Subject: SCARA arm for our catalogue

Hello,

We build small automation cells and sell them from a catalogue to labs and small shops. We need a four-axis SCARA robot arm, mounted on a table, for picking, placing and light assembly. We expect to make 400 a year.

It should carry 3 kg at 800 mm reach. It should cover everything from 250 to 800 mm from the shoulder, 115° to each side of straight ahead, with at least 140 mm of vertical travel and 300° of tool rotation each way. Catalogue speeds are 375°/s at the shoulder, 588°/s at the elbow, 1,100 mm/s vertically and 2,000°/s at the tool. It must press down with 135 N continuously and repeat a position within 0.05 mm.

Our tables have four M10 holes on 220 × 230 mm. The base, with its connectors, may take 360 × 300 mm, and two people must be able to lift the arm: 28 kg at most. Our grippers clamp on a 20 mm round shaft end, 30 mm long, and need a 12 mm passage through it. They also need two 4 mm air lines and a 15-wire signal lead near the tool.

Our control cabinet stands beside the table. It feeds 230 V motors rated at 1,000 W in all, and has a 24 V output.

The arm works indoors in a guarded cell. If the power fails, the load must not drop, and an operator must be able to free the tool by hand. Somebody will pull on the arm one day: if its main cable run lies in the open, the run's fixing on the arm must stand a 150 N sideways pull. Buyers must be able to change any drive with the base still bolted down.

We are a machine builder with a modest workshop. We can take on one large production tool at most, and two fitters assemble everything by hand.

Regards

---

**What 800 mm and 3 kg ask of the joints**

I split the reach into an inner link of 420 mm and a forearm of 380 mm. At 150° of elbow the tool's axis comes in to √(420² + 380² − 2 × 420 × 380 × cos 30°) = 211 mm, inside the 250 mm asked. The shoulder gets ±132°.

The first question is what travels up and down. A column that lifts the whole arm would raise about 19 kg, or 186 N, more than the 135 N that a small lift motor gives continuously. I move only a slim quill at the forearm's tip. With payload that is 3.7 kg, or 36 N.

For the loaded arm, stretched, I estimate 6.5 kg m² about the shoulder: payload 1.9, quill 0.4, forearm with its drives about 3.9, and the link 0.3. About the elbow it is roughly 1.05 kg m².

**Two reducers without play**

One arcminute of backlash at 800 mm is already 0.23 mm, so ordinary planetary gearboxes can't repeat within 0.05 mm. Both arm joints get strain wave reducers with their own crossed roller bearings.

The speeds fix the ratios. A 5,000 rpm motor through 80:1 gives 375°/s. At the elbow the motor rides on the output side, so a 50:1 unit works as 51:1 and gives 588°/s.

The cabinet's 1,000 W divides into two 400 W motors for the arm and two 100 W motors for the tool. At the shoulder, 1.27 N m × 80 × 0.75 = 76 N m continuous, under the reducer's 82. The peak of 178 N m brings the loaded arm to full speed in 0.24 s at best (6.5 × 6.5 / 178). At the elbow the reducer's 33 N m is the limit, with a 73 N m peak and 0.15 s at best.

I could keep the elbow motor in the base and drive it by belts, but the belts' stretch would add to the tool's error. The motor weighs 1.3 kg, and at 420 mm it adds only 0.23 kg m². It stands on the forearm, in the open behind the cover.

Each wave generator floats 0.3 mm on an Oldham coupling, because the chain of pilots can leave the motor's shaft 0.2 mm off centre.

**A quill that lifts and turns**

A separate screw beside a spline shaft would need a crosshead and more height. I buy a 20 mm shaft with screw and spline tracks on the same length, 410 mm long with a 14 mm bore, and two rotary nuts. The spline nut hangs under the nose and the screw nut sits on a plate across the forearm's rim.

The lift motor drives the screw nut through 40 and 60 teeth. With a 20 mm lead, 1,100 mm/s needs 4,950 rpm. Continuous force is 0.32 × 1.5 × 2π / 0.02 × 0.9 = 135 N.

The roll needs about 12:1. In one stage from a 20-tooth pulley that means 240 teeth, a wheel of 229 mm in a nose 116 mm wide. Two stages, 20 to 80 and 26 to 78, fit. They give 3.4 N m; the peak is held to 5 N m, which is 134 N in the slow belt.

Turning the spline nut alone would screw the quill up or down, so the lift motor follows the roll. Both motors have brakes for the same reason. With only the lift braked, the quill could still screw itself down through the held nut. The lift brake holds 0.32 × 1.5 × 2π / 0.02 = 151 N against 36 N.

Clamped collars, each backed by a circlip, meet rubber bumpers. The upper collar sinks into the cover's turret, and that gives 160 mm of travel between controlled ends, with 3 mm to spare at each.

The collar passes the turret's mouth with 1.4 mm of gap. In the open that would be a pinch point, and the operator who frees the tool by hand stands inside the cell's guard. So a turned aluminium tube, glued over the mouth, encloses the collar over its whole stroke. It ends 8 mm above the collar's place at the upper stop, and comes off with the cover.

**Stops for an arm without arm brakes**

The shoulder and elbow carry no weight about their axes, so they need no brakes. A runaway arm must then be caught mechanically. At the shoulder it brings about 140 J, and the motor pushing on adds 28 J. A C45 post stands up through the base's deck and meets a urethane buffer inside the link at 134°. If the buffer yields 9°, about 10.5 mm, the mean force is 16 kN and the end force about 32 kN. Four more windows take a second post, for cells that need a shorter swing. The elbow has a 42CrMo4 dog in a groove, with contact at 152°; its hardening must still be specified in the model.

**Castings, one large moulding and plain workshop parts**

Base, inner link and forearm are A356 sand castings: at 400 a year patterns suit them, and the one large tool stays free. The inner link is a closed box 45 mm deep with walls of about 5 mm, because with the elbow bent the loaded forearm twists it with about 32 N m. Two 40 mm core holes underneath let the sand out. The forearm is an open tub, so that the belts can be reached from above. Draft is 1° on the outer walls, and most machined pads carry 2 to 2.5 mm of stock.

The large tool goes to the ABS cover, 2.5 mm thick. It needs a turret, a guard tube round the quill and four screw channels, all of which draw straight. Most round parts are turned, the larger ones from 6061, and our own toothed wheels are hobbed. Panels, brackets and motor plates are laser-cut steel, bent where needed.

**Wires over the top**

Leads through the joints would need hollow motors and reducers, since both arm motors stand on their joints' axes. I take eleven leads and tubes overhead in a 26 mm conduit. They fill 38% of its 22 mm bore. The horizontal span between its ends is greatest with the arm straight ahead, 666 mm. Two steel brackets under the cover carry its front end. Seen from above, the bent elbow brings the quill's axis to 81 mm from the line between the conduit's ends, with the shoulder at 70°. Beside the turret's tube 81 − 13 − 25.5 = 42 mm stay free, and the conduit runs higher there.

The base's rear panel hangs on service loops and draws out 150 mm with everything connected. The cells that keep the encoders' turn counts sit behind it.

**Building and servicing**

Link, shoulder reducer, plate and motor go together on the bench and drop into the base as one module. Ten M8 screws hold it, reached through the rear window. The forearm is filled next: spline nut, roll drive, quill, lift drive, then the elbow motor. It is set on the link and screwed from below. Harness, panels and cover follow.

**Check against the brief**

- Reach and payload: 800 mm met; 3 kg is within the drives. At rest the shoulder bearing carries about 100 N m of tilt and the elbow bearing about 32; both are to be confirmed with the reducers' supplier.
- Work area: met, 211 to 800 mm and ±132°.
- Vertical travel and rotation: met, 160 mm and ±360°.
- Speeds: met on each axis alone, with the two arm motors at their full 5,000 rpm and nothing in reserve. Full lift and full roll in the same sense would ask 5,450 rpm of the lift motor, so the controller must slow one of them.
- Press force: not shown. The motor's 135 N and the quill's own 7 N are only 5% above the 135 N asked, the efficiency of 0.9 is assumed, and the cover keeps the motor's heat in. The drive's losses and the motor's continuous torque at that heat must be worked out and measured; if they fall short, the lift motor needs cooling, or a stronger one must take its place, for which the cabinet would have to feed more than 1,000 W.
- Repeatability: to be tested.
- Table holes: met, Ø11 on 220 × 230 mm.
- Base: met over the sockets, about 316 × 254 mm, without the plugs and leads that go into them. With those it is open: the straight user plug and its lead's bend have 360 − 95 − 200 = 65 mm, so a plug that fits, or an angled one, must be chosen.
- Mass: 23 to 25 kg estimated, to be weighed.
- Gripper shaft: met, Ø20 with 38 mm free and a 14 mm bore; three spline grooves and a flat interrupt the clamping length.
- Air and signals: met, two 4 mm lines and a 15-pin socket on top of the forearm, 206 to 245 mm behind the quill.
- Cabinet: met, 400 + 400 + 100 + 100 W at 230 V, with 24 V brakes.
- Power failure: holding the load is met by the two brakes. Freeing the tool by hand is missed while the power is off, because the release button on the arm needs 24 V. With 24 V present it works, but the operator must hold the quill, or it falls. Before release, a battery in the cabinet must feed the button, and only the button, when the mains is off. With or without mains, the button may get its 24 V only while both tool motors' drives are off and the cabinet's relays short the motors' windings, so that the quill sinks slowly; how fast it sinks with 3 kg has to be tested.
- Cable pull: 150 N gives about 180 MPa in the brackets, under the 235 MPa yield; to be tested.
- Drive changes with the base bolted: met, though the shoulder motor comes out only with the arm lifted off the base, and the elbow motor only with the forearm lifted off the link.

Weak spots remain. The model doesn't yet have the release button's battery, its interlock with the drives or the relays that short the windings. The quill can reach the base's rear corners and plugs, so the controller must keep it out of a lane 300 mm wide behind the shoulder. The shoulder stop is one-sided, so most of its 32 kN also goes sideways into the bearing. Before release the bearing's static rating must be compared with that load; if it is too low, the stop needs a longer, softer buffer. A crash test must show whether the bearing survives.

design.py (build123d, millimetres) builds the pieces and their assembly, and ends with product, the parts list, where each made piece names the folder of its shop programs. Its other words: bodies: what moves as one, the first standing still; joins: how the copies of a body hold; joints: a tree, each at 0 in the pose drawn; stops: copies that meet at the end of a range; couples: gears, screws, belts and cables; cables: drawn only; order: each copy with the way it comes from, and how far; show: about six seconds of the product at work; stands: false if it is held, hung or bolted down; mounted: what a wall, door or bench holds; yearly: how many are made in a year; spec: the ratings, loads, sizes and flows of such a product; drives: what moves each axis; tools: tool points with their payload; unit: two parts of one bought reducer or screw; tolerances: datums, sizes and fits that matter, by piece. Part 1 of 4:

FILE: design.py
"""Four-axis SCARA robot, 800 mm reach, 3 kg payload."""
import math
from dataclasses import dataclass
from functools import cache

from build123d import *


# ---- Skeleton: the shoulder stands on the origin and the arm points along -x
LINK_L, FORE_L = 420, 380
DECK_Z, LINK_Z, FORE_Z, QUILL_Z = 214, 288, 294, 140  # base's deck, link's top, forearm's underside, tool end
SHOULDER_RANGE, ELBOW_RANGE, ROLL_RANGE = 132, 150, 360
DRAFT = 1  # on the castings' walls
STOCK, PAD_SLOPE = 2.5, 45  # on cast faces that are machined; the flanks of low pads
FIT, WIDE_FIT = 0.03, 0.1  # off a pilot's diameter: in an H7 seat, in a plain one
LEAD_IN = 0.5
EDGE_BREAK, CAST_BREAK = 0.5, 1  # on cut edges that a hand meets; where a cut face runs out on a cast outline
SHEET, BEND_R = 1.9, 2  # panels
GAUGE_W, GAUGE_DEPTH = 6, 3  # a key across two such slots sets the shoulder's or the elbow's zero

# ---- Screws: pitch, tap drill, clearance hole; ISO 4762 head and key
THREAD = {3: (0.5, 2.5, 3.4), 4: (0.7, 3.3, 4.5), 5: (0.8, 4.2, 5.5), 6: (1, 5, 6.6), 8: (1.25, 6.8, 9)}
CAP_HEAD = {3: (5.5, 2.5), 4: (7, 3), 5: (8.5, 4), 8: (13, 6)}
BUTTON_HEAD = {3: (5.7, 1.65, 2), 4: (7.6, 2.2, 2.5), 6: (10.5, 3.3, 4)}
WASHER_D, WASHER_T = 9, 0.8  # ISO 7089 M4
IDLER_WASHER_D, IDLER_WASHER_T = 12, 1  # ISO 7093 M4; it covers the inner ring of the idler's bearing, and its screw takes 2 N m


@dataclass(frozen=True)
class Holes:
    """Like holes at points (x, y), entered at height z and drilled along way (-1 down, 1 up)."""
    at: tuple
    z: float
    way: int
    d: float
    depth: float
    kind: str = "drill"  # drill, tap or ream
    blind: bool = False
    cbore: tuple = ()  # diameter and depth
    sink: float = 0  # chamfer at the mouth

    @property
    def core(self):
        return {"drill": self.d, "tap": THREAD.get(self.d, (0, 0))[1], "ream": self.d - 0.2}[self.kind]

    @property
    def core_depth(self):
        return self.depth + (self.blind and {"drill": 0, "tap": 3 * THREAD.get(self.d, (0,))[0], "ream": 1}[self.kind])


def polar(r, angle, x=0):
    return x + r * math.cos(math.radians(angle)), r * math.sin(math.radians(angle))


def circle_of(count, pcd, start=0, x=0):
    return tuple(polar(pcd / 2, start + 360 * k / count, x) for k in range(count))


def both_sides(*points):
    return tuple((x, side * y) for x, y in points for side in (-1, 1))


def clear(d):
    return THREAD[d][2]


def lean(height, angle=DRAFT):
    return height * math.tan(math.radians(angle))


# ---- Strain wave reducers, hat type with crossed roller bearing; z = 0 is the circular spline's face
@dataclass(frozen=True)
class Reducer:
    ratio: int
    outer_d: float
    spline_d: float
    flex_d: float
    height: float
    spline_h: float
    brim_h: float
    outer_pcd: float
    spline_pcd: float
    screw: int
    rings: tuple  # bores of the O-rings in the circular spline and in the brim

    def outer_holes(self, x=0):
        return circle_of(12, self.outer_pcd, 15, x)

    def spline_holes(self, x=0):
        return circle_of(16, self.spline_pcd, 11.25, x)


SIZE_25 = Reducer(80, 110, 85, 62, 34, 13, 3, 102, 77, 4, (67, 90))
SIZE_20 = Reducer(50, 90, 70, 50, 28.5, 10.5, 2.5, 84, 62, 3, (53, 72))
RING_CORD, RING_GROOVE_W, RING_GROOVE_H = 1.5, 2, 1.15


# ---- AC servo motors in the usual 60 and 40 mm frames; z = 0 is the flange's face, the shaft points down
@dataclass(frozen=True)
class Motor:
    side: float
    flange: float
    stator: float  # flange's face to the stator's end
    encoder: float
    pilot: float
    pilot_h: float
    pcd: float
    screws: int
    screw: int
    shaft: float
    shaft_l: float
    plug_z: float  # height of the power plug

    def holes(self, x=0):
        return circle_of(self.screws, self.pcd, 45, x)


MOTOR_60 = Motor(60, 8, 88, 30, 50, 3, 70, 4, 5, 14, 30, 70)
MOTOR_40 = Motor(40, 5, 58, 22, 30, 2.5, 46, 2, 4, 8, 25, 46)
BRAKE_L, PLUG_OUT = 32, 10
KEY_W, KEY_L, KEY_SEAT, KEY_Z, KEYWAY_TO, SHAFT_TAP = 5, 16, 3, -19, 9.3, 15  # DIN 6885 key for a 14 mm shaft

# ---- Each wave generator floats on its reducer's Oldham coupling, and centres itself in the flexspline; z = 0 is its far face
GENERATOR_REACH, GENERATOR_H = 50, 8  # from the motor's face; thickness
OLDHAM_FLOAT, OLDHAM_D, OLDHAM_NECK_D, OLDHAM_LIP_D, OLDHAM_LIP_H = 0.3, 34, 26, 30, 1.5  # the pilots leave the motor's shaft 0.2 off centre at most
OLDHAM_DISC_T, OLDHAM_DOG_W, OLDHAM_DOG_H, OLDHAM_SPIGOT = 3, 6, 2.5, 1.5
# A keyed hub carries the coupling on the motor's shaft, and a washer holds both; they are the same on both joints
HUB_D, HUB_SEAT, HUB_TO, HUB_PCD, GENERATOR_WASHER_T = 27, 16, 42, 20, 2.5
HUB_TAPS = Holes(circle_of(4, HUB_PCD, 45), HUB_SEAT, 1, 3, 8, "tap", True)
GENERATOR_WASHER_HOLES = Holes(HUB_TAPS.at, -GENERATOR_WASHER_T, 1, clear(3), GENERATOR_WASHER_T)

# ---- Base
FOOT_FRONT, FOOT_REAR, FOOT_W, FOOT_T, FOOT_FRONT_R, FOOT_REAR_R = -95, 189, 254, 12, 46, 16
BASE_R, BASE_REAR, BASE_CORNER, BASE_EDGE, FOOT_BLEND = 92, 188, 8, 5, 10
BASE_WALL, BASE_REAR_WALL, DECK_T, DECK_PAD = 6, 12, 11, 1
BASE_GLAND_X = 149
FLOOR_HOLES = Holes(both_sides((-58, 115), (162, 115)), FOOT_T, -1, 11, FOOT_T, sink=EDGE_BREAK)  # for M10
FLOOR_DOWELS = Holes(both_sides((52, 115)), 0, 1, 6, 7, "ream", True)
BASE_COVER_SUNK, BASE_COVER_LAP, BASE_COVER_PLAY, BASE_COVER_EAR = 4, 4, 0.5, 5  # a sheet under the base keeps the leads' loops in
BASE_COVER_TAPS = Holes(both_sides((10, BASE_R), (150, BASE_R)), 0, 1, 3, BASE_COVER_SUNK + 8, "tap", True, (2 * (BASE_COVER_EAR + BASE_COVER_PLAY), BASE_COVER_SUNK))
PANEL_X, PANEL_Z, PANEL_W, PANEL_H, PANEL_R, PANEL_LAP = 183, 108, 140, 150, 10, 12  # rear panel
PANEL_SCREWS = both_sides(*((z, PANEL_W / 2 - 6) for z in (-PANEL_H / 2 + 12, 0, PANEL_H / 2 - 12)))  # (height, y) about its middle
PANEL_FACE = Plane((PANEL_X, 0, PANEL_Z), (0, 0, 1), (1, 0, 0))
PANEL_TAPS = Holes(PANEL_SCREWS, 0, -1, 4, BASE_REAR_WALL, "tap")
EARTH_WALL, EARTH_SEAT_W, EARTH_SEAT_H = 9, 76, 31  # the rear wall is milled bare inside, for three earth studs under the panel
EARTH_HOLES = Holes(tuple((-85, y) for y in (-22, 0, 22)), FOOT_REAR - PANEL_X, -1, clear(4), BASE_REAR_WALL + 2, cbore=(9, 2.5))
EARTH_SEAT_X = FOOT_REAR - EARTH_HOLES.cbore[1] - EARTH_WALL

# ---- Shoulder plate (z = 0 on the deck) and motor flange (z = 0 under the plate)
PLATE_D, PLATE_T, PLATE_SPIGOT_D, PLATE_SPIGOT_H, PLATE_BORE, PLATE_SEAT, PLATE_PCD = 160, 10, 104, 10, 63, 8, 134
FLANGE_D, FLANGE_H, FLANGE_PILOT_H, FLANGE_PCD = 102, 22, 7, 90
PILOT_RING, PILOT_RING_Z, MOTOR_RING = 60, 3.5, 53  # O-rings round the flange's pilot and under the motor's face
DECK_SEAT_D, PLATE_GAUGE_R, SHOULDER_GAUGE = 155, 68, 90  # the deck's faced underside; where the gauge slots begin, and their direction
# The shoulder's stop: a steel block stands up through a window in deck and plate, and meets a buffer beside a lug in the link's drum. Sectors are inner and outer radius and half angle
# Contact begins 2 degrees beyond the range. The loaded arm at full speed, with its motor still driving, brings 171 J: they crush the buffer by 9 degrees, with 32 kN at the end, and leave the link 5 from the gland
STOP_BLOCK, STOP_FOOT, SHOULDER_BUFFER, SHOULDER_LUG = (57, 77, 12), (57, 77, 27), (57, 79, 10), (57.5, 90, 14)
STOP_BLOCK_H, STOP_FOOT_T, STOP_BLOCK_CORNER, STOP_PLAY = 23, 15, 2.5, 0.15  # above the plate; under the deck; a side, in the windows
STOP_POST_H = DECK_T + PLATE_T + STOP_BLOCK_H
SHOULDER_BUFFER_CORNER, BUFFER_HOLE_D, BUFFER_HOLE_PITCH = 4.5, 4, 8.4
# The rear window always holds its block. A second block, put in from inside the base at 60 or 120 degrees, shortens the swing on that side to 74 or 14 degrees
STOP_WINDOWS, STOP_SCREW_ANGLE = (0, 60, 120, -120, -60), 20  # one of the plate's screws stands on each side of each window, and holds the block's foot
PLATE_TAPS = Holes(tuple(polar(PLATE_PCD / 2, a + side * STOP_SCREW_ANGLE) for a in STOP_WINDOWS for side in (-1, 1)), PLATE_T, -1, 8, PLATE_T, "tap")
DECK_HOLES = Holes(PLATE_TAPS.at, DECK_Z, -1, clear(8), DECK_T)
BLOCK_HOLES = Holes(PLATE_TAPS.at[:2], -STOP_FOOT_T, 1, clear(8), STOP_FOOT_T)
PLATE_PIN_D, PLATE_PIN_L = 8, 20  # it clocks the plate on the deck
PLATE_PIN_HOLE = Holes(((-PLATE_PCD / 2, 0),), PLATE_T, -1, PLATE_PIN_D + FIT, PLATE_T, "ream")
DECK_PIN_HOLE = Holes(PLATE_PIN_HOLE.at, DECK_Z, -1, PLATE_PIN_D + FIT, DECK_T, "ream")
PLATE_SPLINE_HOLES = Holes(SIZE_25.spline_holes(), -PLATE_SPIGOT_H, 1, clear(4), PLATE_SPIGOT_H + PLATE_SEAT, cbore=(8, 6))
PLATE_FLANGE_TAPS = Holes(circle_of(4, FLANGE_PCD, 22.5), -PLATE_SPIGOT_H, 1, 5, 12, "tap", True)
FLANGE_HOLES = Holes(PLATE_FLANGE_TAPS.at, -FLANGE_H, 1, clear(5), FLANGE_H, cbore=(9.5, 6))
FLANGE_TAPS = Holes(MOTOR_60.holes(), -FLANGE_H, 1, 5, 14, "tap", True)

# ---- Inner link: z = 0 is its top, x = 0 the shoulder
LINK_R1, LINK_R2, LINK_WAIST_R, LINK_T, LINK_EDGE, LINK_PARTING = 87, 67, 1000, 45, 3, 4
DRUM_1, DRUM_2, TOP_STOCK = 62, 55, 2  # depth of the drums under shoulder and elbow; the top is faced, and is the datum that makes both seats parallel
LINK_WALL, LINK_ROOF, CORE_HOLE_D, CORE_HOLES_X = 5, 8, 40, (-135, -305)  # a closed box, with two core holes underneath
DRUM_1_ROOM, SEAT_RING_R, SEAT_RING_BORE, SEAT_LIP = 81, 60, 40, 6
SHOULDER_SEAT = DECK_Z + PLATE_SEAT + SIZE_25.height - LINK_Z
ELBOW_RECESS = 6  # of the reducer's brim in the forearm
ELBOW_SEAT = FORE_Z + ELBOW_RECESS - SIZE_20.height - LINK_Z
ELBOW_WELL_D, ELBOW_WELL, GREASE_D, GREASE_Z, ELBOW_FLOOR, ELBOW_PAD_D = 94, -13, 42, -24, -29, 74
DRUM_2_ROOM, LINK_COVER_D, LINK_COVER_T, LINK_COVER_SUNK, LINK_COVER_PCD = 58, 121, 1.52, 3.5, 108
# The elbow's stop: a steel dog under the forearm runs in a groove of the link, and meets a buffer beside the lug that is left in it
# Contact begins 2 degrees beyond the range; the loaded forearm's 57 J at full speed crush the buffer by half
ELBOW_GROOVE, ELBOW_GROOVE_H, ELBOW_LUG, ELBOW_BUFFER, ELBOW_CORNER = (42, 62), 22, 6, (46.5, 61.5, 7.25), 3.5
ELBOW_STOP_R, DOG_L, DOG_W, DOG_FOOT_H, DOG_H, DOG_HALF, DOG_ROOT = 54, 64, 13, 10, 27, 7.5, 2.3
DOG_HOLES = Holes(both_sides((0, 22)), 0, 1, clear(6), DOG_FOOT_H)
LINK_SHOULDER_TAPS = Holes(SIZE_25.outer_holes(), SHOULDER_SEAT, 1, 4, 12, "tap", True)
LINK_ELBOW_HOLES = Holes(SIZE_20.spline_holes(-LINK_L), ELBOW_SEAT, -1, clear(3), ELBOW_SEAT - ELBOW_FLOOR)
LINK_COVER_TAPS = Holes(circle_of(4, LINK_COVER_PCD, 45, -LINK_L), LINK_COVER_SUNK - DRUM_2, 1, 3, 8, "tap", True)

# ---- Belts: HTD 3M; teeth of the front pulley, the rear pulley and the belt
BELT_PITCH, BELT_LAND, BELT_BACK = 3, 0.38, 0.8
GROOVE_R, GROOVE_DEPTH, GROOVE_TIP_R = 0.9, 1.23, 0.3  # the HTD 3M groove, which the belt's tooth fills from flank to flank
BELT_TOOTH = ((0.35, 1.15), (0.65, 0.94), (0.87, 0.55), (0.9, 0.12), (1.02, 0))  # half an HTD 3M tooth: along the belt, below the land
LIFT_BELT, ROLL_BELT, MOTOR_BELT = (60, 40, 158), (78, 26, 120), (80, 20, 140)
NARROW_BELT, WIDE_BELT = 9, 15


def pitch_r(teeth):
    return teeth * BELT_PITCH / (2 * math.pi)


def centres(front, rear, belt):
    """The distance at which a belt is taut on its two pulleys."""
    r1, r2, c = pitch_r(front), pitch_r(rear), belt * BELT_PITCH / 2
    for _ in range(20):
        a = math.asin((r1 - r2) / c)
        c = (belt * BELT_PITCH - r1 * (math.pi + 2 * a) - r2 * (math.pi - 2 * a)) / (2 * math.cos(a))
    return round(c, 2)


# ---- Forearm: z = 0 is its underside, x = 0 the quill
NOSE_R, ELBOW_R, TUB_REAR, TUB_CORNER, RIM_H, FORE_EDGE = 58, 66, 333, 32, 77, 3
ELBOW_FLANGE_H, FLANGE_BLEND, MOTOR_PAD_H, MOTOR_PAD_W = 23, 3, 29, 62
TUB_WALL, TUB_FLOOR, NUT_BOSS_D, NUT_BOSS_H, NUT_SEAT, REAR_FLOOR = 4.5, 6, 76, 13, 1, 14
IDLER_X, LIFT_X = centres(*ROLL_BELT), centres(*LIFT_BELT)
ROLL_X = IDLER_X + centres(*MOTOR_BELT)
IDLER_PAD_H, ROLL_PAD_H, LOBE_R = 10, 59, 6
DOG_X, DOG_PAD_X, DOG_PAD_H, FORE_GAUGE_R = FORE_L - ELBOW_STOP_R, 316, 30, 54
MOTOR_SLOTS, IDLER_SLOTS, SLOT_TRAVEL = both_sides((-16, 42), (16, 42)), both_sides((-12, 43), (12, 43)), 6
FORE_GLAND_X, COVER_SCREWS_X, COVER_SCREW_IN = 283, (38, 238), 3.8
BRACKET_PITCH, BRACKET_SCREW_Y, USER_SCREW = 20, 51, (316, 38)
NUT_PLATE_D, NUT_PLATE_T, NUT_PLATE_PILOT, NUT_PLATE_PILOT_H, NUT_PLATE_R = 105, 5, 88, 9, 48.5


def rim_half_width(x):
    return NOSE_R + (ELBOW_R - NOSE_R) * x / FORE_L - lean(RIM_H - FORE_EDGE)


def shifted(points, x):
    return tuple((x + a, b) for a, b in points)


# ---- Ball screw spline 20 x 20 with two flanged rotary nuts
QUILL_D, QUILL_BORE, QUILL_L, QUILL_LEAD, QUILL_PLAIN, TRACK_R, TRACK_DEPTH = 20, 14, 410, 20, 60, 1.5, 0.6
QUILL_FLAT, SPLINE_R = -90, 1.8  # the way that the tool's flat and the collars' slits face; the three spline grooves run from end to end
NUT_D, NUT_RING_D, NUT_FLANGE_D, NUT_FLANGE_T, NUT_PCD, NUT_FACE_PCD, NUT_PILOT = 43.5, 54, 73, 8, 62, 32, 24
SPLINE_NUT_IN, SPLINE_NUT_OUT, SCREW_NUT_IN, SCREW_NUT_OUT = 16, 27, 19.5, 16  # each nut's reach from its flange's seat
NUT_SCREWS, NUT_FACE_SCREWS, NUT_FACE_TAP = circle_of(6, NUT_PCD, 30), circle_of(6, NUT_FACE_PCD, 30), 8
BOSS_D, BOSS_H, BOSS_NECK_D, BOSS_L, BOSS_ROOM_D, BOSS_THREAD, BOSS_PITCH = 72, 19, 48, 31, 38, 30, 1.5
NOSE_RING_D, NOSE_RING_H, NOSE_RING_THREAD, BUMPER_D, BUMPER_T, QUILL_GAP = 35, 10, 8, 34, 8, 20.6
COLLAR_D, COLLAR_H, COLLAR_EDGE, COLLAR_SLIT, COLLAR_SCREW_X, COLLAR_SEAT, COLLARS_Z = 39, 13, 2, 1.5, 14, 4.5, (178, 523)
CLIP_T, CLIP_GROOVE_D, CLIP_GROOVE_W, CLIP_ROOM = 1.2, 19, 1.3, 28.5  # a DIN 471 ring backs each collar, sunk in its far face
CLIP_BACK, CLIP_LUG, CLIP_HOLE, CLIP_GAP = 2.6, 4, 2, 3.6
CAP_H, CAP_ROOF, CAP_ROOM_D, LIFT_OVERRUN = 12, 3, 37, 3  # a fixed cap over the screw nut carries the upper bumper; each stop lies 3 beyond the range

FORE_NUT_TAPS = Holes(NUT_SCREWS, NUT_SEAT, 1, 4, NUT_BOSS_H - NUT_SEAT, "tap")
FORE_ELBOW_TAPS = Holes(SIZE_20.outer_holes(FORE_L), ELBOW_RECESS, 1, 3, 9.5, "tap", True)
FORE_IDLER_TAPS = Holes(shifted(IDLER_SLOTS, IDLER_X), 0, 1, 4, IDLER_PAD_H, "tap")
FORE_MOTOR_TAPS = Holes(MOTOR_60.holes(FORE_L), MOTOR_PAD_H, -1, 5, 14, "tap", True)
FORE_PLATE_TAPS = Holes(tuple(polar(NUT_PLATE_R, a) for a in (-70, 70, 180)), RIM_H, -1, 4, 13, "tap", True)
FORE_LIFT_TAPS = Holes(shifted(MOTOR_SLOTS, LIFT_X), RIM_H, -1, 4, 10, "tap", True)
FORE_ROLL_TAPS = Holes(shifted(MOTOR_SLOTS, ROLL_X), ROLL_PAD_H, -1, 4, 10, "tap", True)
FORE_BRACKET_TAPS = Holes(both_sides(*((FORE_GLAND_X + x, BRACKET_SCREW_Y) for x in (0, BRACKET_PITCH))), RIM_H, -1, 4, 10, "tap", True)
FORE_PANEL_TAPS = Holes(both_sides(USER_SCREW), RIM_H, -1, 4, 10, "tap", True)
FORE_COVER_TAPS = Holes(both_sides(*((x, round(rim_half_width(x) - COVER_SCREW_IN, 1)) for x in COVER_SCREWS_X)), RIM_H, -1, 3, 9, "tap", True)
FORE_DOG_TAPS = Holes(shifted(DOG_HOLES.at, DOG_X), DOG_FOOT_H, 1, 6, 12, "tap", True)
FORE_GAUGE_HOLE = Holes(((IDLER_X - 14, 0),), 0, 1, GAUGE_W, 5, "ream", True)  # a gauge pinned here lies on the quill's flat and under its collar: the zero of roll and lift
NUT_PLATE_HOLES = Holes(FORE_PLATE_TAPS.at, NUT_PLATE_T, -1, clear(4), NUT_PLATE_T)
NUT_PLATE_TAPS = Holes(NUT_SCREWS, NUT_PLATE_T, -1, 4, NUT_PLATE_T + NUT_PLATE_PILOT_H, "tap")
BOSS_HOLES = Holes(NUT_SCREWS, -BOSS_H, 1, clear(4), BOSS_H, cbore=(7.5, 7))
CAP_HOLES = Holes(NUT_SCREWS, CAP_H, -1, clear(4), CAP_H, cbore=(7.5, 4.5))

# ---- Cover: z = 0 is the forearm's rim, x = 0 the quill
COVER_H, COVER_WALL, COVER_DRAFT, COVER_EDGE, COVER_REAR_EDGE, COVER_SKIRT, COVER_PLAY = 164.5, 2.5, 1.2, 12, 5, 10, 1.2
COVER_SLOPE, COVER_CROWN_R, COVER_RIDGE_X, COVER_RIDGE_R, CHANNEL_R = 21.5, 1200, 168, 40, 5
TURRET_R, TURRET_STEP, TURRET_STEP_Z, TURRET_Z, TURRET_ROOT, TURRET_DRAFT, TURRET_BLEND = 25.3, 1.4, 119, 139, 55, 4, 3  # open to the upper collar
GUARD_R, GUARD_TIP, GUARD_Z, COVER_HOLE_D = 27.6, 1.3, 26, 3.8  # a tube from the turret down to the stop cap shuts the belts off
TUBE_D, TUBE_BORE, TUBE_H, TUBE_RIM, TUBE_FOOT_D, TUBE_FOOT_BORE, TUBE_FOOT_L = 45.5, 42.5, 81, 3, 51, 48, 19  # it stands on the turret, and encloses the upper collar; z = 0 is the turret's top
COVER_ROOT, SKIRT_ROOT = 1.2, 1  # where its walls meet; inside the skirt, clear of the forearm's rim
WINDOW_X, WINDOW_W, WINDOW_DRAFT = 193, 54, 3  # the window runs on down the rear wall, and widens so that the mould's halves shut on a slope


# ---- Pulleys, idler and motor plates
# The teeth are hobbed clear through; then a sheet flange is staked to a spigot under each wheel
PULLEY_FLANGE_T, FLANGE_PLAY, SPIGOT_H, STAKE_W, STAKE_DEPTH = 1.21, 0.2, 2, 0.5, 0.6
LARGE_FLANGE, LIFT_FLANGE, SMALL_FLANGE = (80, 64), (61, 48), (29, 19.5)  # diameter, and that of the spigot
ROLL_PULLEY_H, ROLL_DISH_D, LIFT_PULLEY_H, LIFT_DISH_D, LIFT_RECESS_D, PULLEY_WEB = 19, 62, 12.5, 45, 41, 6
IDLER_TEETH_TO, IDLER_H, IDLER_SEAT_D, IDLER_LIP_D, BEARING_PRESS = 18.5, 33, 21, 14, 0.01
WHEEL_BOSS_H, WHEEL_SEAT_L, WHEEL_H, WHEEL_DISH_D, WHEEL_PRESS = 1, 8.5, 13.5, 66, 0.06  # the large wheel is pressed onto the small one; its boss is that one's upper flange
BEARING_BORE, BEARING_D, BEARING_W, BEARING_INNER, BEARING_SHOULDER, BEARING_GAP = 8, 16, 5, 10.6, 10.4, 21  # 688
BEARING_GAP_BAND, LIP_FACE_R, SPACER_FACE_R = 0.02, (IDLER_LIP_D + BEARING_D) / 4, (BEARING_BORE + BEARING_SHOULDER) / 4  # plus or minus, on the lip's and the spacer's length; where each is gauged
STUD_FOOT_D, STUD_FOOT_H, STUD_SEAT = 14, 1, 2.65
IDLER_PLATE_L, IDLER_PLATE_W, IDLER_PLATE_T = 46, 99, 6.35
MOTOR_PLATE_L, MOTOR_PLATE_W, MOTOR_PLATE_T, MOTOR_PLATE_R = 52, 96, 4.76, 5
MOTOR_LIP_X, MOTOR_LIP_H, TENSION_Z, TENSION_L = 35, 26, -8, 20  # inner face and height of the lip; its tension screws
DRIVE_FACE, DRIVE_FLANGE_T, DRIVE_HUB_D, DRIVE_HUB_L, SHAFT_FLAT = 10.3, 1.2, 16, 7.5, 0.5
PINION_Z = -21.6  # a motor pulley's lower face, from its plate's underside
SET_SCREW_Z = DRIVE_FACE + 2 * DRIVE_FLANGE_T + DRIVE_HUB_L / 2
SEAT_CORNER = 10
PLATE_SEATS = ((IDLER_X, IDLER_PAD_H, (IDLER_PLATE_L + 18, IDLER_PLATE_W + 2)), (ROLL_X, ROLL_PAD_H, (MOTOR_PLATE_L + 26, MOTOR_PLATE_W + 3)))
ROLL_PULLEY_HOLES = Holes(NUT_FACE_SCREWS, PULLEY_WEB, -1, clear(4), PULLEY_WEB)
LIFT_PULLEY_HOLES = Holes(NUT_FACE_SCREWS, SPIGOT_H, 1, clear(4), PULLEY_WEB)
WHEEL_HOLES = Holes(circle_of(6, 46), WHEEL_SEAT_L, -1, 8, WHEEL_SEAT_L - WHEEL_BOSS_H)
IDLER_TAP = Holes(((0, 0),), IDLER_PLATE_T, -1, 4, IDLER_PLATE_T, "tap")
MOTOR_PLATE_TAPS = Holes(MOTOR_40.holes(), MOTOR_PLATE_T, -1, 4, MOTOR_PLATE_T, "tap")
MOTOR_LIP = Plane((MOTOR_LIP_X + MOTOR_PLATE_T, 0, 0), (0, 0, 1), (1, 0, 0))
TENSION_TAPS = Holes(both_sides((TENSION_Z, MOTOR_SLOTS[1][1])), 0, -1, 4, MOTOR_PLATE_T, "tap")

# ---- Conduit, panels and boards
CONDUIT_D, GLAND_W, GLAND_T, GLAND_D, GLAND_H, GLAND_THREAD, GLAND_NECK, GLAND_BORE = 26, 48, 11, 39, 38, 32, 18, 22  # the conduit's bore is the gland's, and the leads fill 38% of it
INSERT_L, LANE_R = 10, 7.3  # the glands' sealing insert
LANES = {name: (polar(r, angle), d) for name, r, angle, d in (  # each lead's place in the conduit, and its diameter
    ("elbow motor", LANE_R, 0, 5.5), ("elbow encoder", LANE_R, 45, 4), ("lift motor", LANE_R, 86, 4.5), ("lift encoder", LANE_R, 127, 4), ("second air", LANE_R, 163, 4), ("user", LANE_R, 199, 4),
    ("first air", LANE_R, 235, 4), ("roll motor", LANE_R, 275, 4.5), ("roll encoder", LANE_R, 315, 4), ("brake", 2, 90, 3.5), ("earth", 2, 270, 2.5))}
USER_TOP = COVER_H - COVER_WALL - 0.8  # the user panel's top face, above the rim
USER_FRONT, USER_REAR, USER_W, USER_LEG_W, USER_WIDE_TO = 186, 327, 64, 52, 309
USER_FOOT_X, USER_FOOT_TO, USER_FOOT_W, USER_HEEL_W = 310, 322, 88, 68  # the leg widens to its heel with the cover's window
USER_SOCKET_AT, USER_UNIONS_AT, LAMP_AT, BUTTON_Z = (206, 0), ((245, -12), (240, 11)), (224, -13), 135
BRACKET_L, BRACKET_W, BRACKET_FOOT_W, BRACKET_GAP, BRACKET_WINDOW = 52, 80, 114, 1, (100, 20)
BRACKET_T, BRACKET_R = 3.04, 3.2
BRACKET_HOLES = tuple(((k * BRACKET_PITCH, BRACKET_SCREW_Y), clear(4)) for k in (-1, 0, 1))  # the front one takes an earth stud
GROMMET_HOLE, GROMMET_BORE, GROMMET_D, GROMMET_LIP, GROMMET_PIERCED = 25, 19, 31, 2, 6  # a motor's plug passes the hole
TERMINAL_D, TERMINAL_T, BARREL_D, BARREL_X, BARREL_L = 8, 0.75, 3.3, 6.2, 4.8
EARTH_NUT_W, EARTH_NUT_H, EARTH_NUT_D, EARTH_NUT_RIM = 7, 4.6, 10, 0.8
# Every lead of the base panel hangs in a service loop, so that the panel draws out 150 while all stays connected, and lays its cells and the plugs open
LOOPS = {  # where the lead goes down, where it comes up again, and the height at which it turns
    "shoulder motor": ((145, -65), (95, -15), 50), "elbow motor": ((130, -25), (95, 5), 70), "lift motor": ((130, 60), (95, 45), 90), "roll motor": ((125, -25), (95, -45), 90),
    "shoulder encoder": ((120, 15), (60, 45), 50), "elbow encoder": ((90, 30), (85, 65), 50), "lift encoder": ((80, 75), (115, 70), 75), "roll encoder": ((70, 0), (75, -40), 100),
    "brake": ((110, -5), (95, 25), 75), "user": ((110, -60), (100, -10), 120), "first air": ((140, 55), (75, 0), 90), "second air": ((115, 50), (105, -5), 100)}
MOTOR_COUPLER, BRAKE_COUPLER = (10, 14, 32), (7, 10, 24)  # plug and socket, mated, where a loop comes up behind the base's window
POWER_PINS = dict(zip(("roll motor", "shoulder motor", "elbow motor", "brake", "lift motor", "earth"), circle_of(6, 15)))  # where each lead leaves the power socket
HARNESS_BEND_R, HARNESS_SUNK = 27, GLAND_NECK + 2  # the harness turns forward under the base's gland
STANDOFF_D, STANDOFF_L, BOARD_T, BOARD_MARGIN = 4.2, 8, 1.6, 4
BRAKE_BOARD, BRAKE_BOARD_Z, BATTERY_BOARD, BATTERY_BOARD_Z = (46, 44), 89, (70, 108), -25  # height and width; middle
BATTERY_PLUGS = ((-17.5, 45), (0, 45), (17.5, 45), (-14, -45), (9, -45))  # four encoders and the signal socket's lead
CELLS_Y, HOLDER_PEG, HOLDER_PEG_D = tuple(17.8 * k for k in (1.5, 0.5, -0.5, -1.5)), (23.24, -6), 2.64  # AA holders, Keystone 2460
BRAKE_PLUGS = ((0, 16), (-16, -6), (16, 6), (-16, 6), (16, -6))  # supply, lift coil, button, roll coil, lamp
POWER_AT, SIGNAL_AT, USER_AT, UNIONS_AT, EARTH_AT = (38, 0), (38, 38), (48, -40), ((22, -30), (22, -48)), (16, 19)  # on the base panel
POWER_SOCKET, USER_SOCKET, UNION, BUTTON = (25, 30, 24, 30, 18), (16, 20, 15, 19, 14), (12, 15, 13, 14, 16), (22, 28, 28, 27, 20)  # thread, head, its height, nut, length behind
LAMP = (12, 16, 8, 14, 16)
SOCKET_FLANGE_H, SOCKET_BEND_R, SOCKET_MOUTH, SOCKET_BORE = 6, 14, 30, (19, 10)  # the power and signal sockets are angled; from their thread's axis down to the mouth
PANEL_NUT_H, PANEL_PLAY, GLAND_NUT = 4, 0.3, (36, 4)
USER_LEG = Plane((USER_REAR, 0, 0), (0, 0, 1), (1, 0, 0))  # the user panel's rear face: (height, y)
GROMMETS_AT = tuple((MOTOR_PAD_H + z - RIM_H, 0) for z in (MOTOR_60.plug_z, MOTOR_60.stator + MOTOR_60.encoder / 2))


def board_holes(size, middle=0):
    return both_sides(*((middle + side * (size[0] / 2 - BOARD_MARGIN), size[1] / 2 - BOARD_MARGIN) for side in (-1, 1)))


USER_TOP_HOLES = (((FORE_GLAND_X, 0), GLAND_THREAD + 0.5), (USER_SOCKET_AT, USER_SOCKET[0] + PANEL_PLAY), (LAMP_AT, LAMP[0] + PANEL_PLAY), *((p, UNION[0] + PANEL_PLAY) for p in USER_UNIONS_AT))
USER_LEG_HOLES = (((BUTTON_Z, 0), BUTTON[0] + PANEL_PLAY), *((p, GROMMET_HOLE) for p in GROMMETS_AT), *((p, STANDOFF_D) for p in board_holes(BRAKE_BOARD, BRAKE_BOARD_Z)))
BASE_PANEL_HOLES = (*((p, POWER_SOCKET[0] + PANEL_PLAY) for p in (POWER_AT, SIGNAL_AT)), (USER_AT, USER_SOCKET[0] + PANEL_PLAY), *((p, UNION[0] + PANEL_PLAY) for p in UNIONS_AT),
                    *((p, clear(4)) for p in (EARTH_AT, *PANEL_SCREWS)), *((p, STANDOFF_D) for p in board_holes(BATTERY_BOARD, BATTERY_BOARD_Z)))


def revolved(outside, inside, blends=()):
    """A turned shape from its outer and inner outline, each (r, z) with z rising; blends: (corner, radius)."""
    with BuildPart() as part:
        with BuildSketch(Plane.XZ) as section:
            with BuildLine():
                Polyline(*outside, *inside[::-1], close=True)
            make_face()
            for corner, radius in blends:
                fillet(section.vertices().sort_by_distance((*corner, 0))[0], radius)
        revolve(axis=Axis.Z)
    return part.part


def rod(d, z0, z1, x=0, y=0, mode=Mode.ADD):
    with Locations((x, y, (z0 + z1) / 2)):
        Cylinder(d / 2, abs(z1 - z0), mode=mode)


def cone(r, z0, z1, x=0, angle=DRAFT, mode=Mode.ADD):
    """A drafted drum of radius r at z0 that narrows toward z1."""
    radii = (r, r - lean(abs(z1 - z0), angle))
    with Locations((x, 0, (z0 + z1) / 2)):
        Cone(*(radii if z1 > z0 else radii[::-1]), abs(z1 - z0), mode=mode)


def bore(d, z0, z1, x=0, lead_in=0):
    """A round pocket from its mouth at z0 to z1."""
    rod(d, z0, z1, x, mode=Mode.SUBTRACT)
    if lead_in:
        radii = (d / 2 + lead_in, d / 2) if z1 > z0 else (d / 2, d / 2 + lead_in)
        with Locations((x, 0, z0 + math.copysign(lead_in / 2, z1 - z0))):
            Cone(*radii, lead_in, mode=Mode.SUBTRACT)


def drill(*patterns, on=Plane.XY):
    """Cuts hole patterns; threads stand at their major diameter, blind holes end in the drill's point."""
    for h in patterns:
        steps = [(h.cbore[0] / 2, 0), (h.cbore[0] / 2, h.cbore[1]), (h.d / 2, h.cbore[1])] if h.cbore else [(h.d / 2 + h.sink, 0)]
        if h.sink:
            steps.append((h.d / 2, h.sink))
        steps.append((h.d / 2, h.depth))
        if h.core_depth > h.depth:
            steps += [(h.core / 2, h.depth), (h.core / 2, h.core_depth)]
        tip = h.core_depth + (lean(h.core / 2, 31) if h.blind else 0)
        cutter = revolved([(r, h.way * z) for r, z in steps], [(0, 0), (0, h.way * tip)])
        add([on * Pos(x, y, h.z) * cutter for x, y in h.at], mode=Mode.SUBTRACT)


def round_off(radius):
    """Rounds the outer corners of the sketch in hand, which are the inner corners of its pocket."""
    offset(amount=-radius)
    offset(amount=radius)


def sector(inner, outer, half):
    """A piece of a ring about the origin, half degrees to each side of +x."""
    with BuildSketch() as piece:
        with BuildLine():
            Line(polar(inner, -half), polar(outer, -half))
            ThreePointArc(polar(outer, -half), (outer, 0), polar(outer, half))
            Line(polar(outer, half), polar(inner, half))
            ThreePointArc(polar(inner, half), (inner, 0), polar(inner, -half))
        make_face()
    return piece.sketch


def gauge_plan(r0, r1, angle, x=0):
    """A slot that runs out from r0 through a rim at r1."""
    with BuildSketch(Plane((x, 0, 0))) as slot:
        with PolarLocations((r0 + r1 + GAUGE_W) / 2, 1, angle):
            SlotOverall(r1 + GAUGE_W - r0, GAUGE_W)
    return slot.sketch


def gauge_slot(plan, z):
    extrude(Pos(Z=z) * plan, GAUGE_DEPTH, both=True, mode=Mode.SUBTRACT)


def stop_plan(ring, play=0):
    """The stop block's post or foot; with play, the window for the post."""
    with BuildSketch() as plan:
        add(sector(*ring))
        fillet(plan.vertices(), STOP_BLOCK_CORNER)
        if play:
            offset(amount=play)
    return plan.sketch


def stop_windows(top, depth):
    with BuildSketch(Plane.XY.offset(top)) as windows:
        for angle in STOP_WINDOWS:
            add(stop_plan(STOP_BLOCK, STOP_PLAY), rotation=angle)
    extrude(windows.sketch, depth, dir=(0, 0, -1), mode=Mode.SUBTRACT)


PLATE_GAUGE, DRUM_GAUGE = gauge_plan(PLATE_GAUGE_R, PLATE_D / 2, SHOULDER_GAUGE), gauge_plan(DRUM_1_ROOM - GAUGE_W, LINK_R1, SHOULDER_GAUGE)
LINK_GAUGE, FORE_GAUGE = gauge_plan(ELBOW_GROOVE[1] - GAUGE_W, LINK_R2, 90, -LINK_L), gauge_plan(FORE_GAUGE_R, ELBOW_R, 90, FORE_L)


# ================================================================ Base
def base_plan(r, rear, corner):
    with BuildSketch() as plan:
        with BuildLine():
            ThreePointArc((0, r), (-r, 0), (0, -r))
            FilletPolyline((0, -r), (rear, -r), (rear, r), (0, r), radius=corner)
        make_face()
    return plan.sketch


@cache
def base_room():
    with BuildPart() as room:
        extrude(Pos(Z=-STOCK) * base_plan(BASE_R - BASE_WALL, BASE_REAR - BASE_REAR_WALL, BASE_CORNER), DECK_Z - DECK_T + STOCK, dir=(0, 0, 1), taper=DRAFT)
        fillet(room.edges().group_by(Axis.Z)[-1], 4)
        cone(DECK_SEAT_D / 2 - 0.5, DECK_Z - DECK_T, DECK_Z - DECK_T - STOCK, angle=PAD_SLOPE, mode=Mode.SUBTRACT)
        cone(PLATE_SPIGOT_D / 2 - STOCK, DECK_Z - DECK_T - STOCK, DECK_Z + STOCK, angle=2 * DRAFT)
    return room.part


def foot_plan():
    with BuildSketch() as plan:
        with Locations(((FOOT_FRONT + FOOT_REAR) / 2, 0)):
            Rectangle(FOOT_REAR - FOOT_FRONT, FOOT_W)
        fillet(plan.vertices().group_by(Axis.X)[0], FOOT_FRONT_R)
        fillet(plan.vertices().group_by(Axis.X)[-1], FOOT_REAR_R)
    return plan.sketch


@cache
def base_casting():
    with BuildPart() as base:
        with Locations((0, 0, FOOT_T)):
            Box(3 * FOOT_W, 2 * FOOT_W, FOOT_T + STOCK, align=(Align.CENTER, Align.CENTER, Align.MAX))
        extrude(Pos(Z=FOOT_T) * base_plan(BASE_R, BASE_REAR, BASE_CORNER), DECK_Z - DECK_PAD - FOOT_T, dir=(0, 0, 1), taper=DRAFT)
        fillet(base.edges().group_by(Axis.Z)[-1], BASE_EDGE)
        fillet(base.faces().filter_by(Axis.Z).sort_by(Axis.Z)[1].inner_wires()[0].edges(), FOOT_BLEND)
        extrude(Pos(Z=-STOCK) * foot_plan(), 2 * DECK_Z, taper=DRAFT, mode=Mode.INTERSECT)
        with BuildSketch(Plane.XY.offset(DECK_Z - DECK_PAD)):  # pads for the shoulder plate and the gland
            Circle(PLATE_D / 2 + DECK_PAD)
            with Locations((BASE_GLAND_X, 0)):
                RectangleRounded(GLAND_W + 2 * DECK_PAD, GLAND_W + 2 * DECK_PAD, 5)
        extrude(amount=DECK_PAD + STOCK, taper=PAD_SLOPE)
        add(base_room(), mode=Mode.SUBTRACT)
    return base.part


def earth_seat():
    with BuildSketch(Plane((EARTH_SEAT_X - SEAT_CORNER, 0, 0))) as seat:
        SlotOverall(EARTH_SEAT_W, 2 * SEAT_CORNER, rotation=90)
    return seat.sketch


def base_cover_seat(play=0):
    lap = BASE_COVER_LAP - play
    return base_plan(BASE_R - BASE_WALL + lap, BASE_REAR - BASE_REAR_WALL + lap, SEAT_CORNER - play)


def panel_seat():
    with BuildSketch(PANEL_FACE) as seat:
        RectangleRounded(PANEL_H + 1, PANEL_W + 1, PANEL_R)
    return seat.sketch


def make_base():
    with BuildPart() as base:
        add(base_casting())
        split(bisect_by=Plane.XY, keep=Keep.TOP)
        split(bisect_by=Plane.XY.offset(DECK_Z), keep=Keep.BOTTOM)
        bore(PLATE_SPIGOT_D, DECK_Z, DECK_Z - DECK_T, lead_in=LEAD_IN)
        bore(DECK_SEAT_D, DECK_Z - DECK_T - 2 * STOCK, DECK_Z - DECK_T)
        bore(GLAND_THREAD + 0.5, DECK_Z, DECK_Z - DECK_T, BASE_GLAND_X)
        extrude(earth_seat(), EARTH_SEAT_H, mode=Mode.SUBTRACT)
        extrude(base_cover_seat(), BASE_COVER_SUNK, dir=(0, 0, 1), mode=Mode.SUBTRACT)
        underside = base.faces().sort_by(Axis.Z)[0]
        chamfer(underside.outer_wire().edges(), CAST_BREAK)
        chamfer(underside.inner_wires()[0].edges(), EDGE_BREAK)
        extrude(panel_seat(), BASE_REAR_WALL, mode=Mode.SUBTRACT)
        chamfer(base.edges(Select.NEW), EDGE_BREAK)
        with BuildSketch(PANEL_FACE):
            RectangleRounded(PANEL_H - 2 * PANEL_LAP, PANEL_W - 2 * PANEL_LAP, PANEL_R)
        extrude(amount=-BASE_REAR_WALL, mode=Mode.SUBTRACT)
        stop_windows(DECK_Z, DECK_T)
        drill(FLOOR_HOLES, FLOOR_DOWELS, BASE_COVER_TAPS, DECK_HOLES, DECK_PIN_HOLE)
        drill(PANEL_TAPS, EARTH_HOLES, on=PANEL_FACE)
    return base.part


# ================================================================ Inner link
def link_plan(inset=0):
    """Two round ends and the hollow arcs that touch both."""
    a, b = LINK_WAIST_R + LINK_R1, LINK_WAIST_R + LINK_R2
    x = (b * b - a * a - LINK_L ** 2) / (2 * LINK_L)
    centre, elbow = Vector(x, math.sqrt(a * a - x * x)), Vector(-LINK_L, 0)
    p, q = centre * ((LINK_R1 - inset) / a), elbow + (centre - elbow) * ((LINK_R2 - inset) / b)
    with BuildSketch() as plan:
        with BuildLine():
            ThreePointArc((p.X, -p.Y), (LINK_R1 - inset, 0), p)
            ThreePointArc(p, (x, centre.Y - LINK_WAIST_R - inset), q)
            ThreePointArc(q, (inset - LINK_L - LINK_R2, 0), (q.X, -q.Y))
            ThreePointArc((q.X, -q.Y), (x, LINK_WAIST_R + inset - centre.Y), (p.X, -p.Y))
        make_face()
    return plan.sketch


def link_well():
    with BuildPart() as well:
        cone(ELBOW_WELL_D / 2 - STOCK, TOP_STOCK, ELBOW_WELL + STOCK, -LINK_L, 2 * DRAFT)
        fillet(well.edges().group_by(Axis.Z)[0], 3)
    return well.part


@cache
def link_room():
    with BuildPart() as room:
        with BuildSketch(Plane.XY.offset(LINK_WALL - LINK_T)) as plan:
            add(link_plan(LINK_WALL + 0.3))
            Circle(LINK_R1 - 2, mode=Mode.SUBTRACT)
            with Locations((-LINK_L, 0)):
                Circle(LINK_R2 + 2, mode=Mode.SUBTRACT)
            round_off(6)
        extrude(amount=LINK_T - 2 * LINK_WALL, dir=(0, 0, 1), taper=DRAFT)
        fillet(room.edges().filter_by(Plane.XY), 3)
        for x in CORE_HOLES_X:
            cone(CORE_HOLE_D / 2, LINK_WALL - LINK_T, -LINK_T, x, 3 * DRAFT)
    return room.part


@cache
def link_casting():
    with BuildSketch(Plane.XY.offset(-DRUM_1)) as shoulder_room:
        Circle(DRUM_1_ROOM)
        add(sector(*SHOULDER_LUG), rotation=180, mode=Mode.SUBTRACT)
        round_off(4)
    with BuildSketch(Plane((-LINK_L, 0, -DRUM_2))) as elbow_room:
        Circle(DRUM_2_ROOM)
        with PolarLocations(LINK_COVER_PCD / 2 + 2, 4, 45):
            Circle(LOBE_R + 1, mode=Mode.SUBTRACT)
        round_off(4)
    with BuildPart() as link:
        plan = Pos(Z=-LINK_PARTING) * link_plan()
        extrude(plan, LINK_PARTING, dir=(0, 0, 1), taper=DRAFT)
        fillet(link.edges().group_by(Axis.Z)[-1], LINK_EDGE)
        extrude(link.faces().sort_by(Axis.Z)[-1], TOP_STOCK, taper=PAD_SLOPE)
        extrude(-plan.face(), LINK_T - LINK_PARTING, taper=DRAFT)
        step = lean(LINK_T - LINK_PARTING) + 0.3
        cone(LINK_R1 - step, -LINK_T, -DRUM_1)
        cone(LINK_R2 - step, -LINK_T, -DRUM_2, -LINK_L)
        fillet(link.edges().filter_by_position(Axis.Z, -DRUM_1 - 1, -DRUM_2 + 0.1), 2)
        for sketch, depth in ((shoulder_room, DRUM_1 - LINK_ROOF), (elbow_room, DRUM_2 + ELBOW_FLOOR)):
            with BuildPart(mode=Mode.SUBTRACT) as room:
                extrude(sketch.sketch, depth, dir=(0, 0, 1), taper=DRAFT)
                fillet(room.edges().group_by(Axis.Z)[-1], 3)
        cone(SEAT_RING_R + 1, -LINK_ROOF + 1, SHOULDER_SEAT - SEAT_LIP, angle=2 * DRAFT)
        cone(SEAT_RING_BORE, SHOULDER_SEAT - SEAT_LIP, -LINK_ROOF, angle=2 * DRAFT, mode=Mode.SUBTRACT)
        fillet(link.edges().filter_by(GeomType.CIRCLE).filter_by_position(Axis.Z, -LINK_ROOF - 0.1, -LINK_ROOF + 0.1).filter_by(lambda e: e.radius < SEAT_RING_BORE), 4)
        cone(ELBOW_PAD_D / 2 + STOCK, ELBOW_FLOOR, ELBOW_FLOOR - STOCK, -LINK_L, PAD_SLOPE)
        add([link_well(), link_room()], mode=Mode.SUBTRACT)
    return link.part


def elbow_groove():
    with BuildSketch() as groove:
        add(sector(*ELBOW_GROOVE, 180 - ELBOW_LUG), rotation=180)
        fillet(groove.vertices(), ELBOW_CORNER)
    return Pos(X=-LINK_L) * groove.sketch


def make_inner_link():
    with BuildPart() as link:
        add(link_casting())
        split(bisect_by=Plane.XY, keep=Keep.BOTTOM)
        bore(SIZE_25.outer_d, SHOULDER_SEAT - SEAT_LIP, SHOULDER_SEAT, lead_in=LEAD_IN)
        bore(ELBOW_WELL_D, 0, ELBOW_WELL, -LINK_L)
        extrude(elbow_groove(), ELBOW_GROOVE_H, dir=(0, 0, -1), mode=Mode.SUBTRACT)
        chamfer(link.faces().sort_by(Axis.Z)[-1].inner_wires()[0].edges(), EDGE_BREAK)
        bore(SIZE_20.spline_d, ELBOW_WELL, ELBOW_SEAT, -LINK_L, LEAD_IN)
        bore(GREASE_D, ELBOW_SEAT, GREASE_Z, -LINK_L)
        bore(ELBOW_PAD_D + 2 * STOCK + 1, ELBOW_FLOOR - STOCK, ELBOW_FLOOR, -LINK_L)
        bore(LINK_COVER_D + 1, -DRUM_2, LINK_COVER_TAPS.z, -LINK_L, EDGE_BREAK)
        gauge_slot(DRUM_GAUGE, -DRUM_1)
        gauge_slot(LINK_GAUGE, 0)
        drill(LINK_SHOULDER_TAPS, LINK_ELBOW_HOLES, LINK_COVER_TAPS)
    return link.part

# ================================================================ Forearm
def forearm_plan(inset=0, tub=True):
    """The hull of the nose and the elbow; the tub ends ahead of the elbow in two round corners."""
    angle = 90 + math.degrees(math.asin((ELBOW_R - NOSE_R) / FORE_L))
    p, q = polar(NOSE_R - inset, angle), polar(ELBOW_R - inset, angle, FORE_L)
    with BuildSketch() as plan:
        with BuildLine():
            ThreePointArc(p, (inset - NOSE_R, 0), (p[0], -p[1]))
            if tub:
                x = TUB_REAR - inset
                y = p[1] + (q[1] - p[1]) * (x - p[0]) / (q[0] - p[0])
                FilletPolyline((p[0], -p[1]), (x, -y), (x, y), p, radius=TUB_CORNER - inset)
            else:
                Line((p[0], -p[1]), (q[0], -q[1]))
                ThreePointArc((q[0], -q[1]), (FORE_L + ELBOW_R - inset, 0), q)
                Line(q, p)
        make_face()
    return plan.sketch


def lobes(points, r=LOBE_R):
    """Screw pillars, each tied to the nearest wall."""
    with BuildSketch() as pillars:
        for x, y in points:
            outward = math.degrees(math.atan2(y, x)) if x < COVER_SCREWS_X[0] / 2 else math.copysign(45 if x == USER_SCREW[0] else 90, y)
            with Locations(Location((x, y), outward) * Pos(15, 0)):
                SlotCenterToCenter(30, 2 * r)
    return pillars.sketch


@cache
def forearm_casting():
    top = RIM_H + STOCK
    with BuildSketch(Plane.XY.offset(top)) as tub:
        add(forearm_plan(lean(top) + TUB_WALL))
        add(lobes(FORE_PLATE_TAPS.at + FORE_LIFT_TAPS.at + FORE_BRACKET_TAPS.at + FORE_PANEL_TAPS.at), mode=Mode.SUBTRACT)
        add(lobes(FORE_COVER_TAPS.at, LOBE_R - 1), mode=Mode.SUBTRACT)
        round_off(4.5)
    with BuildPart() as room:
        extrude(-tub.sketch.face(), top - TUB_FLOOR, taper=DRAFT)
        fillet(room.edges().group_by(Axis.Z)[0], 2.5)
        extrude(Pos(Z=ROLL_PAD_H + STOCK) * lobes(FORE_ROLL_TAPS.at), ROLL_PAD_H, dir=(0, 0, -1), taper=-DRAFT, mode=Mode.SUBTRACT)
        cone(NUT_BOSS_D / 2 + NUT_BOSS_H, 0, NUT_BOSS_H, angle=PAD_SLOPE, mode=Mode.SUBTRACT)
        cone(ELBOW_R + REAR_FLOOR, 0, REAR_FLOOR, FORE_L, PAD_SLOPE, Mode.SUBTRACT)
        with BuildSketch(Plane((DOG_PAD_X, 0, DOG_PAD_H))):
            Rectangle(TUB_REAR - DOG_PAD_X, 2 * USER_SCREW[1], align=(Align.MIN, Align.CENTER))
        extrude(amount=-DOG_PAD_H, taper=-DRAFT, mode=Mode.SUBTRACT)
        with BuildSketch(Plane((IDLER_X, 0, 0))):
            Rectangle(IDLER_PLATE_L - 4 + 2 * IDLER_PAD_H, 3 * ELBOW_R)
        extrude(amount=IDLER_PAD_H + STOCK, taper=PAD_SLOPE, mode=Mode.SUBTRACT)
    with BuildPart() as arm:
        plan = Pos(Z=FORE_EDGE) * forearm_plan(tub=False)
        with Locations((FORE_L / 2, 0, FORE_EDGE)):
            Box(2 * FORE_L, 4 * ELBOW_R, ELBOW_FLANGE_H - FORE_EDGE, align=(Align.CENTER, Align.CENTER, Align.MIN))
        extrude(Pos(Z=FORE_EDGE) * forearm_plan(), top - FORE_EDGE, dir=(0, 0, 1), taper=DRAFT)
        fillet(arm.faces().filter_by(Axis.Z).sort_by(Axis.Z)[1].inner_wires()[0].edges(), FLANGE_BLEND)
        extrude(plan, top, dir=(0, 0, 1), taper=DRAFT, mode=Mode.INTERSECT)
        extrude(-plan.face(), FORE_EDGE, taper=DRAFT)
        fillet(arm.edges().group_by(Axis.Z)[0], FORE_EDGE - 0.5)
        with BuildSketch(Plane((FORE_L, 0, ELBOW_FLANGE_H))):
            RectangleRounded(MOTOR_PAD_W, MOTOR_PAD_W, 3)
        extrude(amount=MOTOR_PAD_H + STOCK - ELBOW_FLANGE_H, taper=2 * DRAFT)
        fillet(arm.faces().filter_by_position(Axis.Z, ELBOW_FLANGE_H - 0.1, ELBOW_FLANGE_H + 0.1).filter_by(Axis.Z)[0].inner_wires()[0].edges(), 2)
        add(room.part, mode=Mode.SUBTRACT)
        cone(NUT_FLANGE_D / 2, 0, NUT_SEAT - STOCK, angle=5 * DRAFT)
        cone(NUT_RING_D / 2 - STOCK, NUT_BOSS_H, NUT_SEAT - STOCK, angle=2 * DRAFT, mode=Mode.SUBTRACT)
        cone(MOTOR_60.pilot / 2 - STOCK, MOTOR_PAD_H + STOCK, 0, FORE_L, 2 * DRAFT, Mode.SUBTRACT)
    return arm.part


def make_forearm():
    with BuildPart() as arm:
        add(forearm_casting())
        split(bisect_by=Plane.XY.offset(RIM_H), keep=Keep.BOTTOM)
        for x, z, size in PLATE_SEATS:
            with BuildSketch(Plane((x, 0, z))):
                RectangleRounded(*size, SEAT_CORNER)
            extrude(amount=STOCK + 1, mode=Mode.SUBTRACT)
        with Locations((FORE_L, 0, MOTOR_PAD_H)):
            Box(MOTOR_PAD_W + 2, MOTOR_PAD_W + 2, STOCK, align=(Align.CENTER, Align.CENTER, Align.MIN), mode=Mode.SUBTRACT)
        bore(NUT_PLATE_PILOT, RIM_H, RIM_H - NUT_PLATE_PILOT_H - 1, lead_in=LEAD_IN)
        bore(NUT_FLANGE_D + 2, -STOCK, NUT_SEAT)
        bore(NUT_RING_D, NUT_SEAT, NUT_BOSS_H, lead_in=LEAD_IN)
        bore(SIZE_20.outer_d, 0, ELBOW_RECESS, FORE_L, LEAD_IN)
        bore(MOTOR_60.pilot, MOTOR_PAD_H, ELBOW_RECESS, FORE_L, LEAD_IN)
        extrude(dog_seat(), DOG_FOOT_H, mode=Mode.SUBTRACT)
        gauge_slot(FORE_GAUGE, 0)
        drill(FORE_NUT_TAPS, FORE_ELBOW_TAPS, FORE_IDLER_TAPS, FORE_MOTOR_TAPS, FORE_PLATE_TAPS, FORE_LIFT_TAPS, FORE_ROLL_TAPS, FORE_BRACKET_TAPS, FORE_PANEL_TAPS, FORE_COVER_TAPS,
              FORE_DOG_TAPS, FORE_GAUGE_HOLE)
    return arm.part


# ================================================================ Cover
@cache
def cover_hood(wall=0):
    """The cover without its turret, as a solid; with a wall, the room inside it."""
    rim = lean(RIM_H - FORE_EDGE)
    roof = COVER_H - wall
    centre = Vector(COVER_RIDGE_X, COVER_H) + Vector(polar(COVER_CROWN_R, COVER_SLOPE - 90))
    crown = COVER_CROWN_R - wall
    ridge = (centre.X - math.sqrt(crown ** 2 - (roof - centre.Y) ** 2), roof)
    nose, middle = ((x, centre.Y + math.sqrt(crown ** 2 - (x - centre.X) ** 2)) for x in (-NOSE_R - 10, 0))
    with BuildPart() as body:
        extrude(forearm_plan(rim + wall, tub=False), COVER_H + 1, dir=(0, 0, 1), taper=COVER_DRAFT)
        with BuildSketch(Plane.XZ) as side:
            with BuildLine():
                Polyline(nose, (nose[0], 0), (FORE_L, 0), (FORE_L, roof), ridge)
                ThreePointArc(ridge, middle, nose)
            make_face()
            fillet(side.vertices().sort_by_distance((*ridge, 0))[0], COVER_RIDGE_R - wall)
        extrude(amount=2 * ELBOW_R, both=True, mode=Mode.INTERSECT)
        fillet([e for e in body.edges() if (e @ 0.5).Z > 1 and abs((e % 0.5).Z) < 0.9 and e.geom_type != GeomType.LINE][:1], COVER_EDGE - wall)  # runs along both sides and round the nose
        with BuildPart(mode=Mode.INTERSECT) as rear:  # the rear wall meets the roof in a tighter blend
            extrude(forearm_plan(rim + wall), roof, dir=(0, 0, 1), taper=COVER_DRAFT)
            fillet(rear.edges().group_by(Axis.Z)[-1], COVER_REAR_EDGE - wall)
        with BuildPart() as band:
            extrude(Pos(Z=-COVER_SKIRT) * forearm_plan(rim - COVER_PLAY - lean(COVER_SKIRT) - COVER_WALL + wall), COVER_SKIRT + COVER_WALL - wall, dir=(0, 0, 1), taper=DRAFT)
            fillet(band.edges().group_by(Axis.Z)[-1], SKIRT_ROOT if wall else 1.5)
        if not wall:
            fillet(body.faces().filter_by(Axis.Z).sort_by(Axis.Z)[1].inner_wires()[0].edges(), COVER_ROOT)
        with BuildPart(mode=Mode.SUBTRACT) as channels:  # for the four screws
            with BuildSketch(Plane.XY.offset(COVER_WALL - wall)):
                with Locations(*((x, y + math.copysign(CHANNEL_R, y)) for x, y in FORE_COVER_TAPS.at)):
                    Rectangle(2 * (CHANNEL_R + wall), 4 * CHANNEL_R + 2 * wall)
            extrude(amount=COVER_H, taper=-DRAFT)
            fillet(channels.edges().filter_by(lambda e: abs((e % 0.5).Z) > 0.9), CHANNEL_R - 0.5 + wall)
            if not wall:
                fillet(channels.edges().group_by(Axis.Z)[0], COVER_ROOT)
        if wall:
            fillet(body.edges(Select.NEW).filter_by(lambda e: (e @ 0.5).Z > 1), COVER_ROOT)
    return body.part


@cache
def cover_body(wall=0):
    """The hood with its turret."""
    with BuildPart() as body:
        add(cover_hood(wall))
        step_z, neck = TURRET_STEP_Z - wall, TURRET_R - TURRET_STEP - wall
        add(revolved([(TURRET_R - wall + lean(step_z - TURRET_ROOT, TURRET_DRAFT), TURRET_ROOT), (TURRET_R - wall, step_z), (neck, step_z + TURRET_STEP / 2),
                      (neck - lean(TURRET_Z - step_z, COVER_DRAFT), TURRET_Z)], [(0, TURRET_ROOT), (0, TURRET_Z)]))
        fillet([e for e in body.edges() if (e @ 0.5).Z < step_z - 1 and abs((e % 0.5).Z) < 0.9 and math.hypot((e @ 0.5).X, (e @ 0.5).Y) < TURRET_R + 5], TURRET_BLEND + wall)
        if not wall:
            fillet(body.edges().filter_by(GeomType.CIRCLE).filter_by_position(Axis.Z, TURRET_Z - 0.1, TURRET_Z + 0.1), 1.5)
    return body.part


@cache
def cover_room():
    """The room round the guard tube, and the one that runs up through tube and turret."""
    with BuildPart() as well:
        cone(GUARD_R, GUARD_Z, TURRET_Z + 1)
        add(cover_body(COVER_WALL), mode=Mode.INTERSECT)
    with BuildPart() as room:
        add(cover_hood(COVER_WALL))
        cone(GUARD_R + GUARD_TIP, GUARD_Z, TURRET_Z, angle=-DRAFT, mode=Mode.SUBTRACT)
        fillet(room.edges(Select.NEW), COVER_ROOT)
        add(well.part)
    return room.part
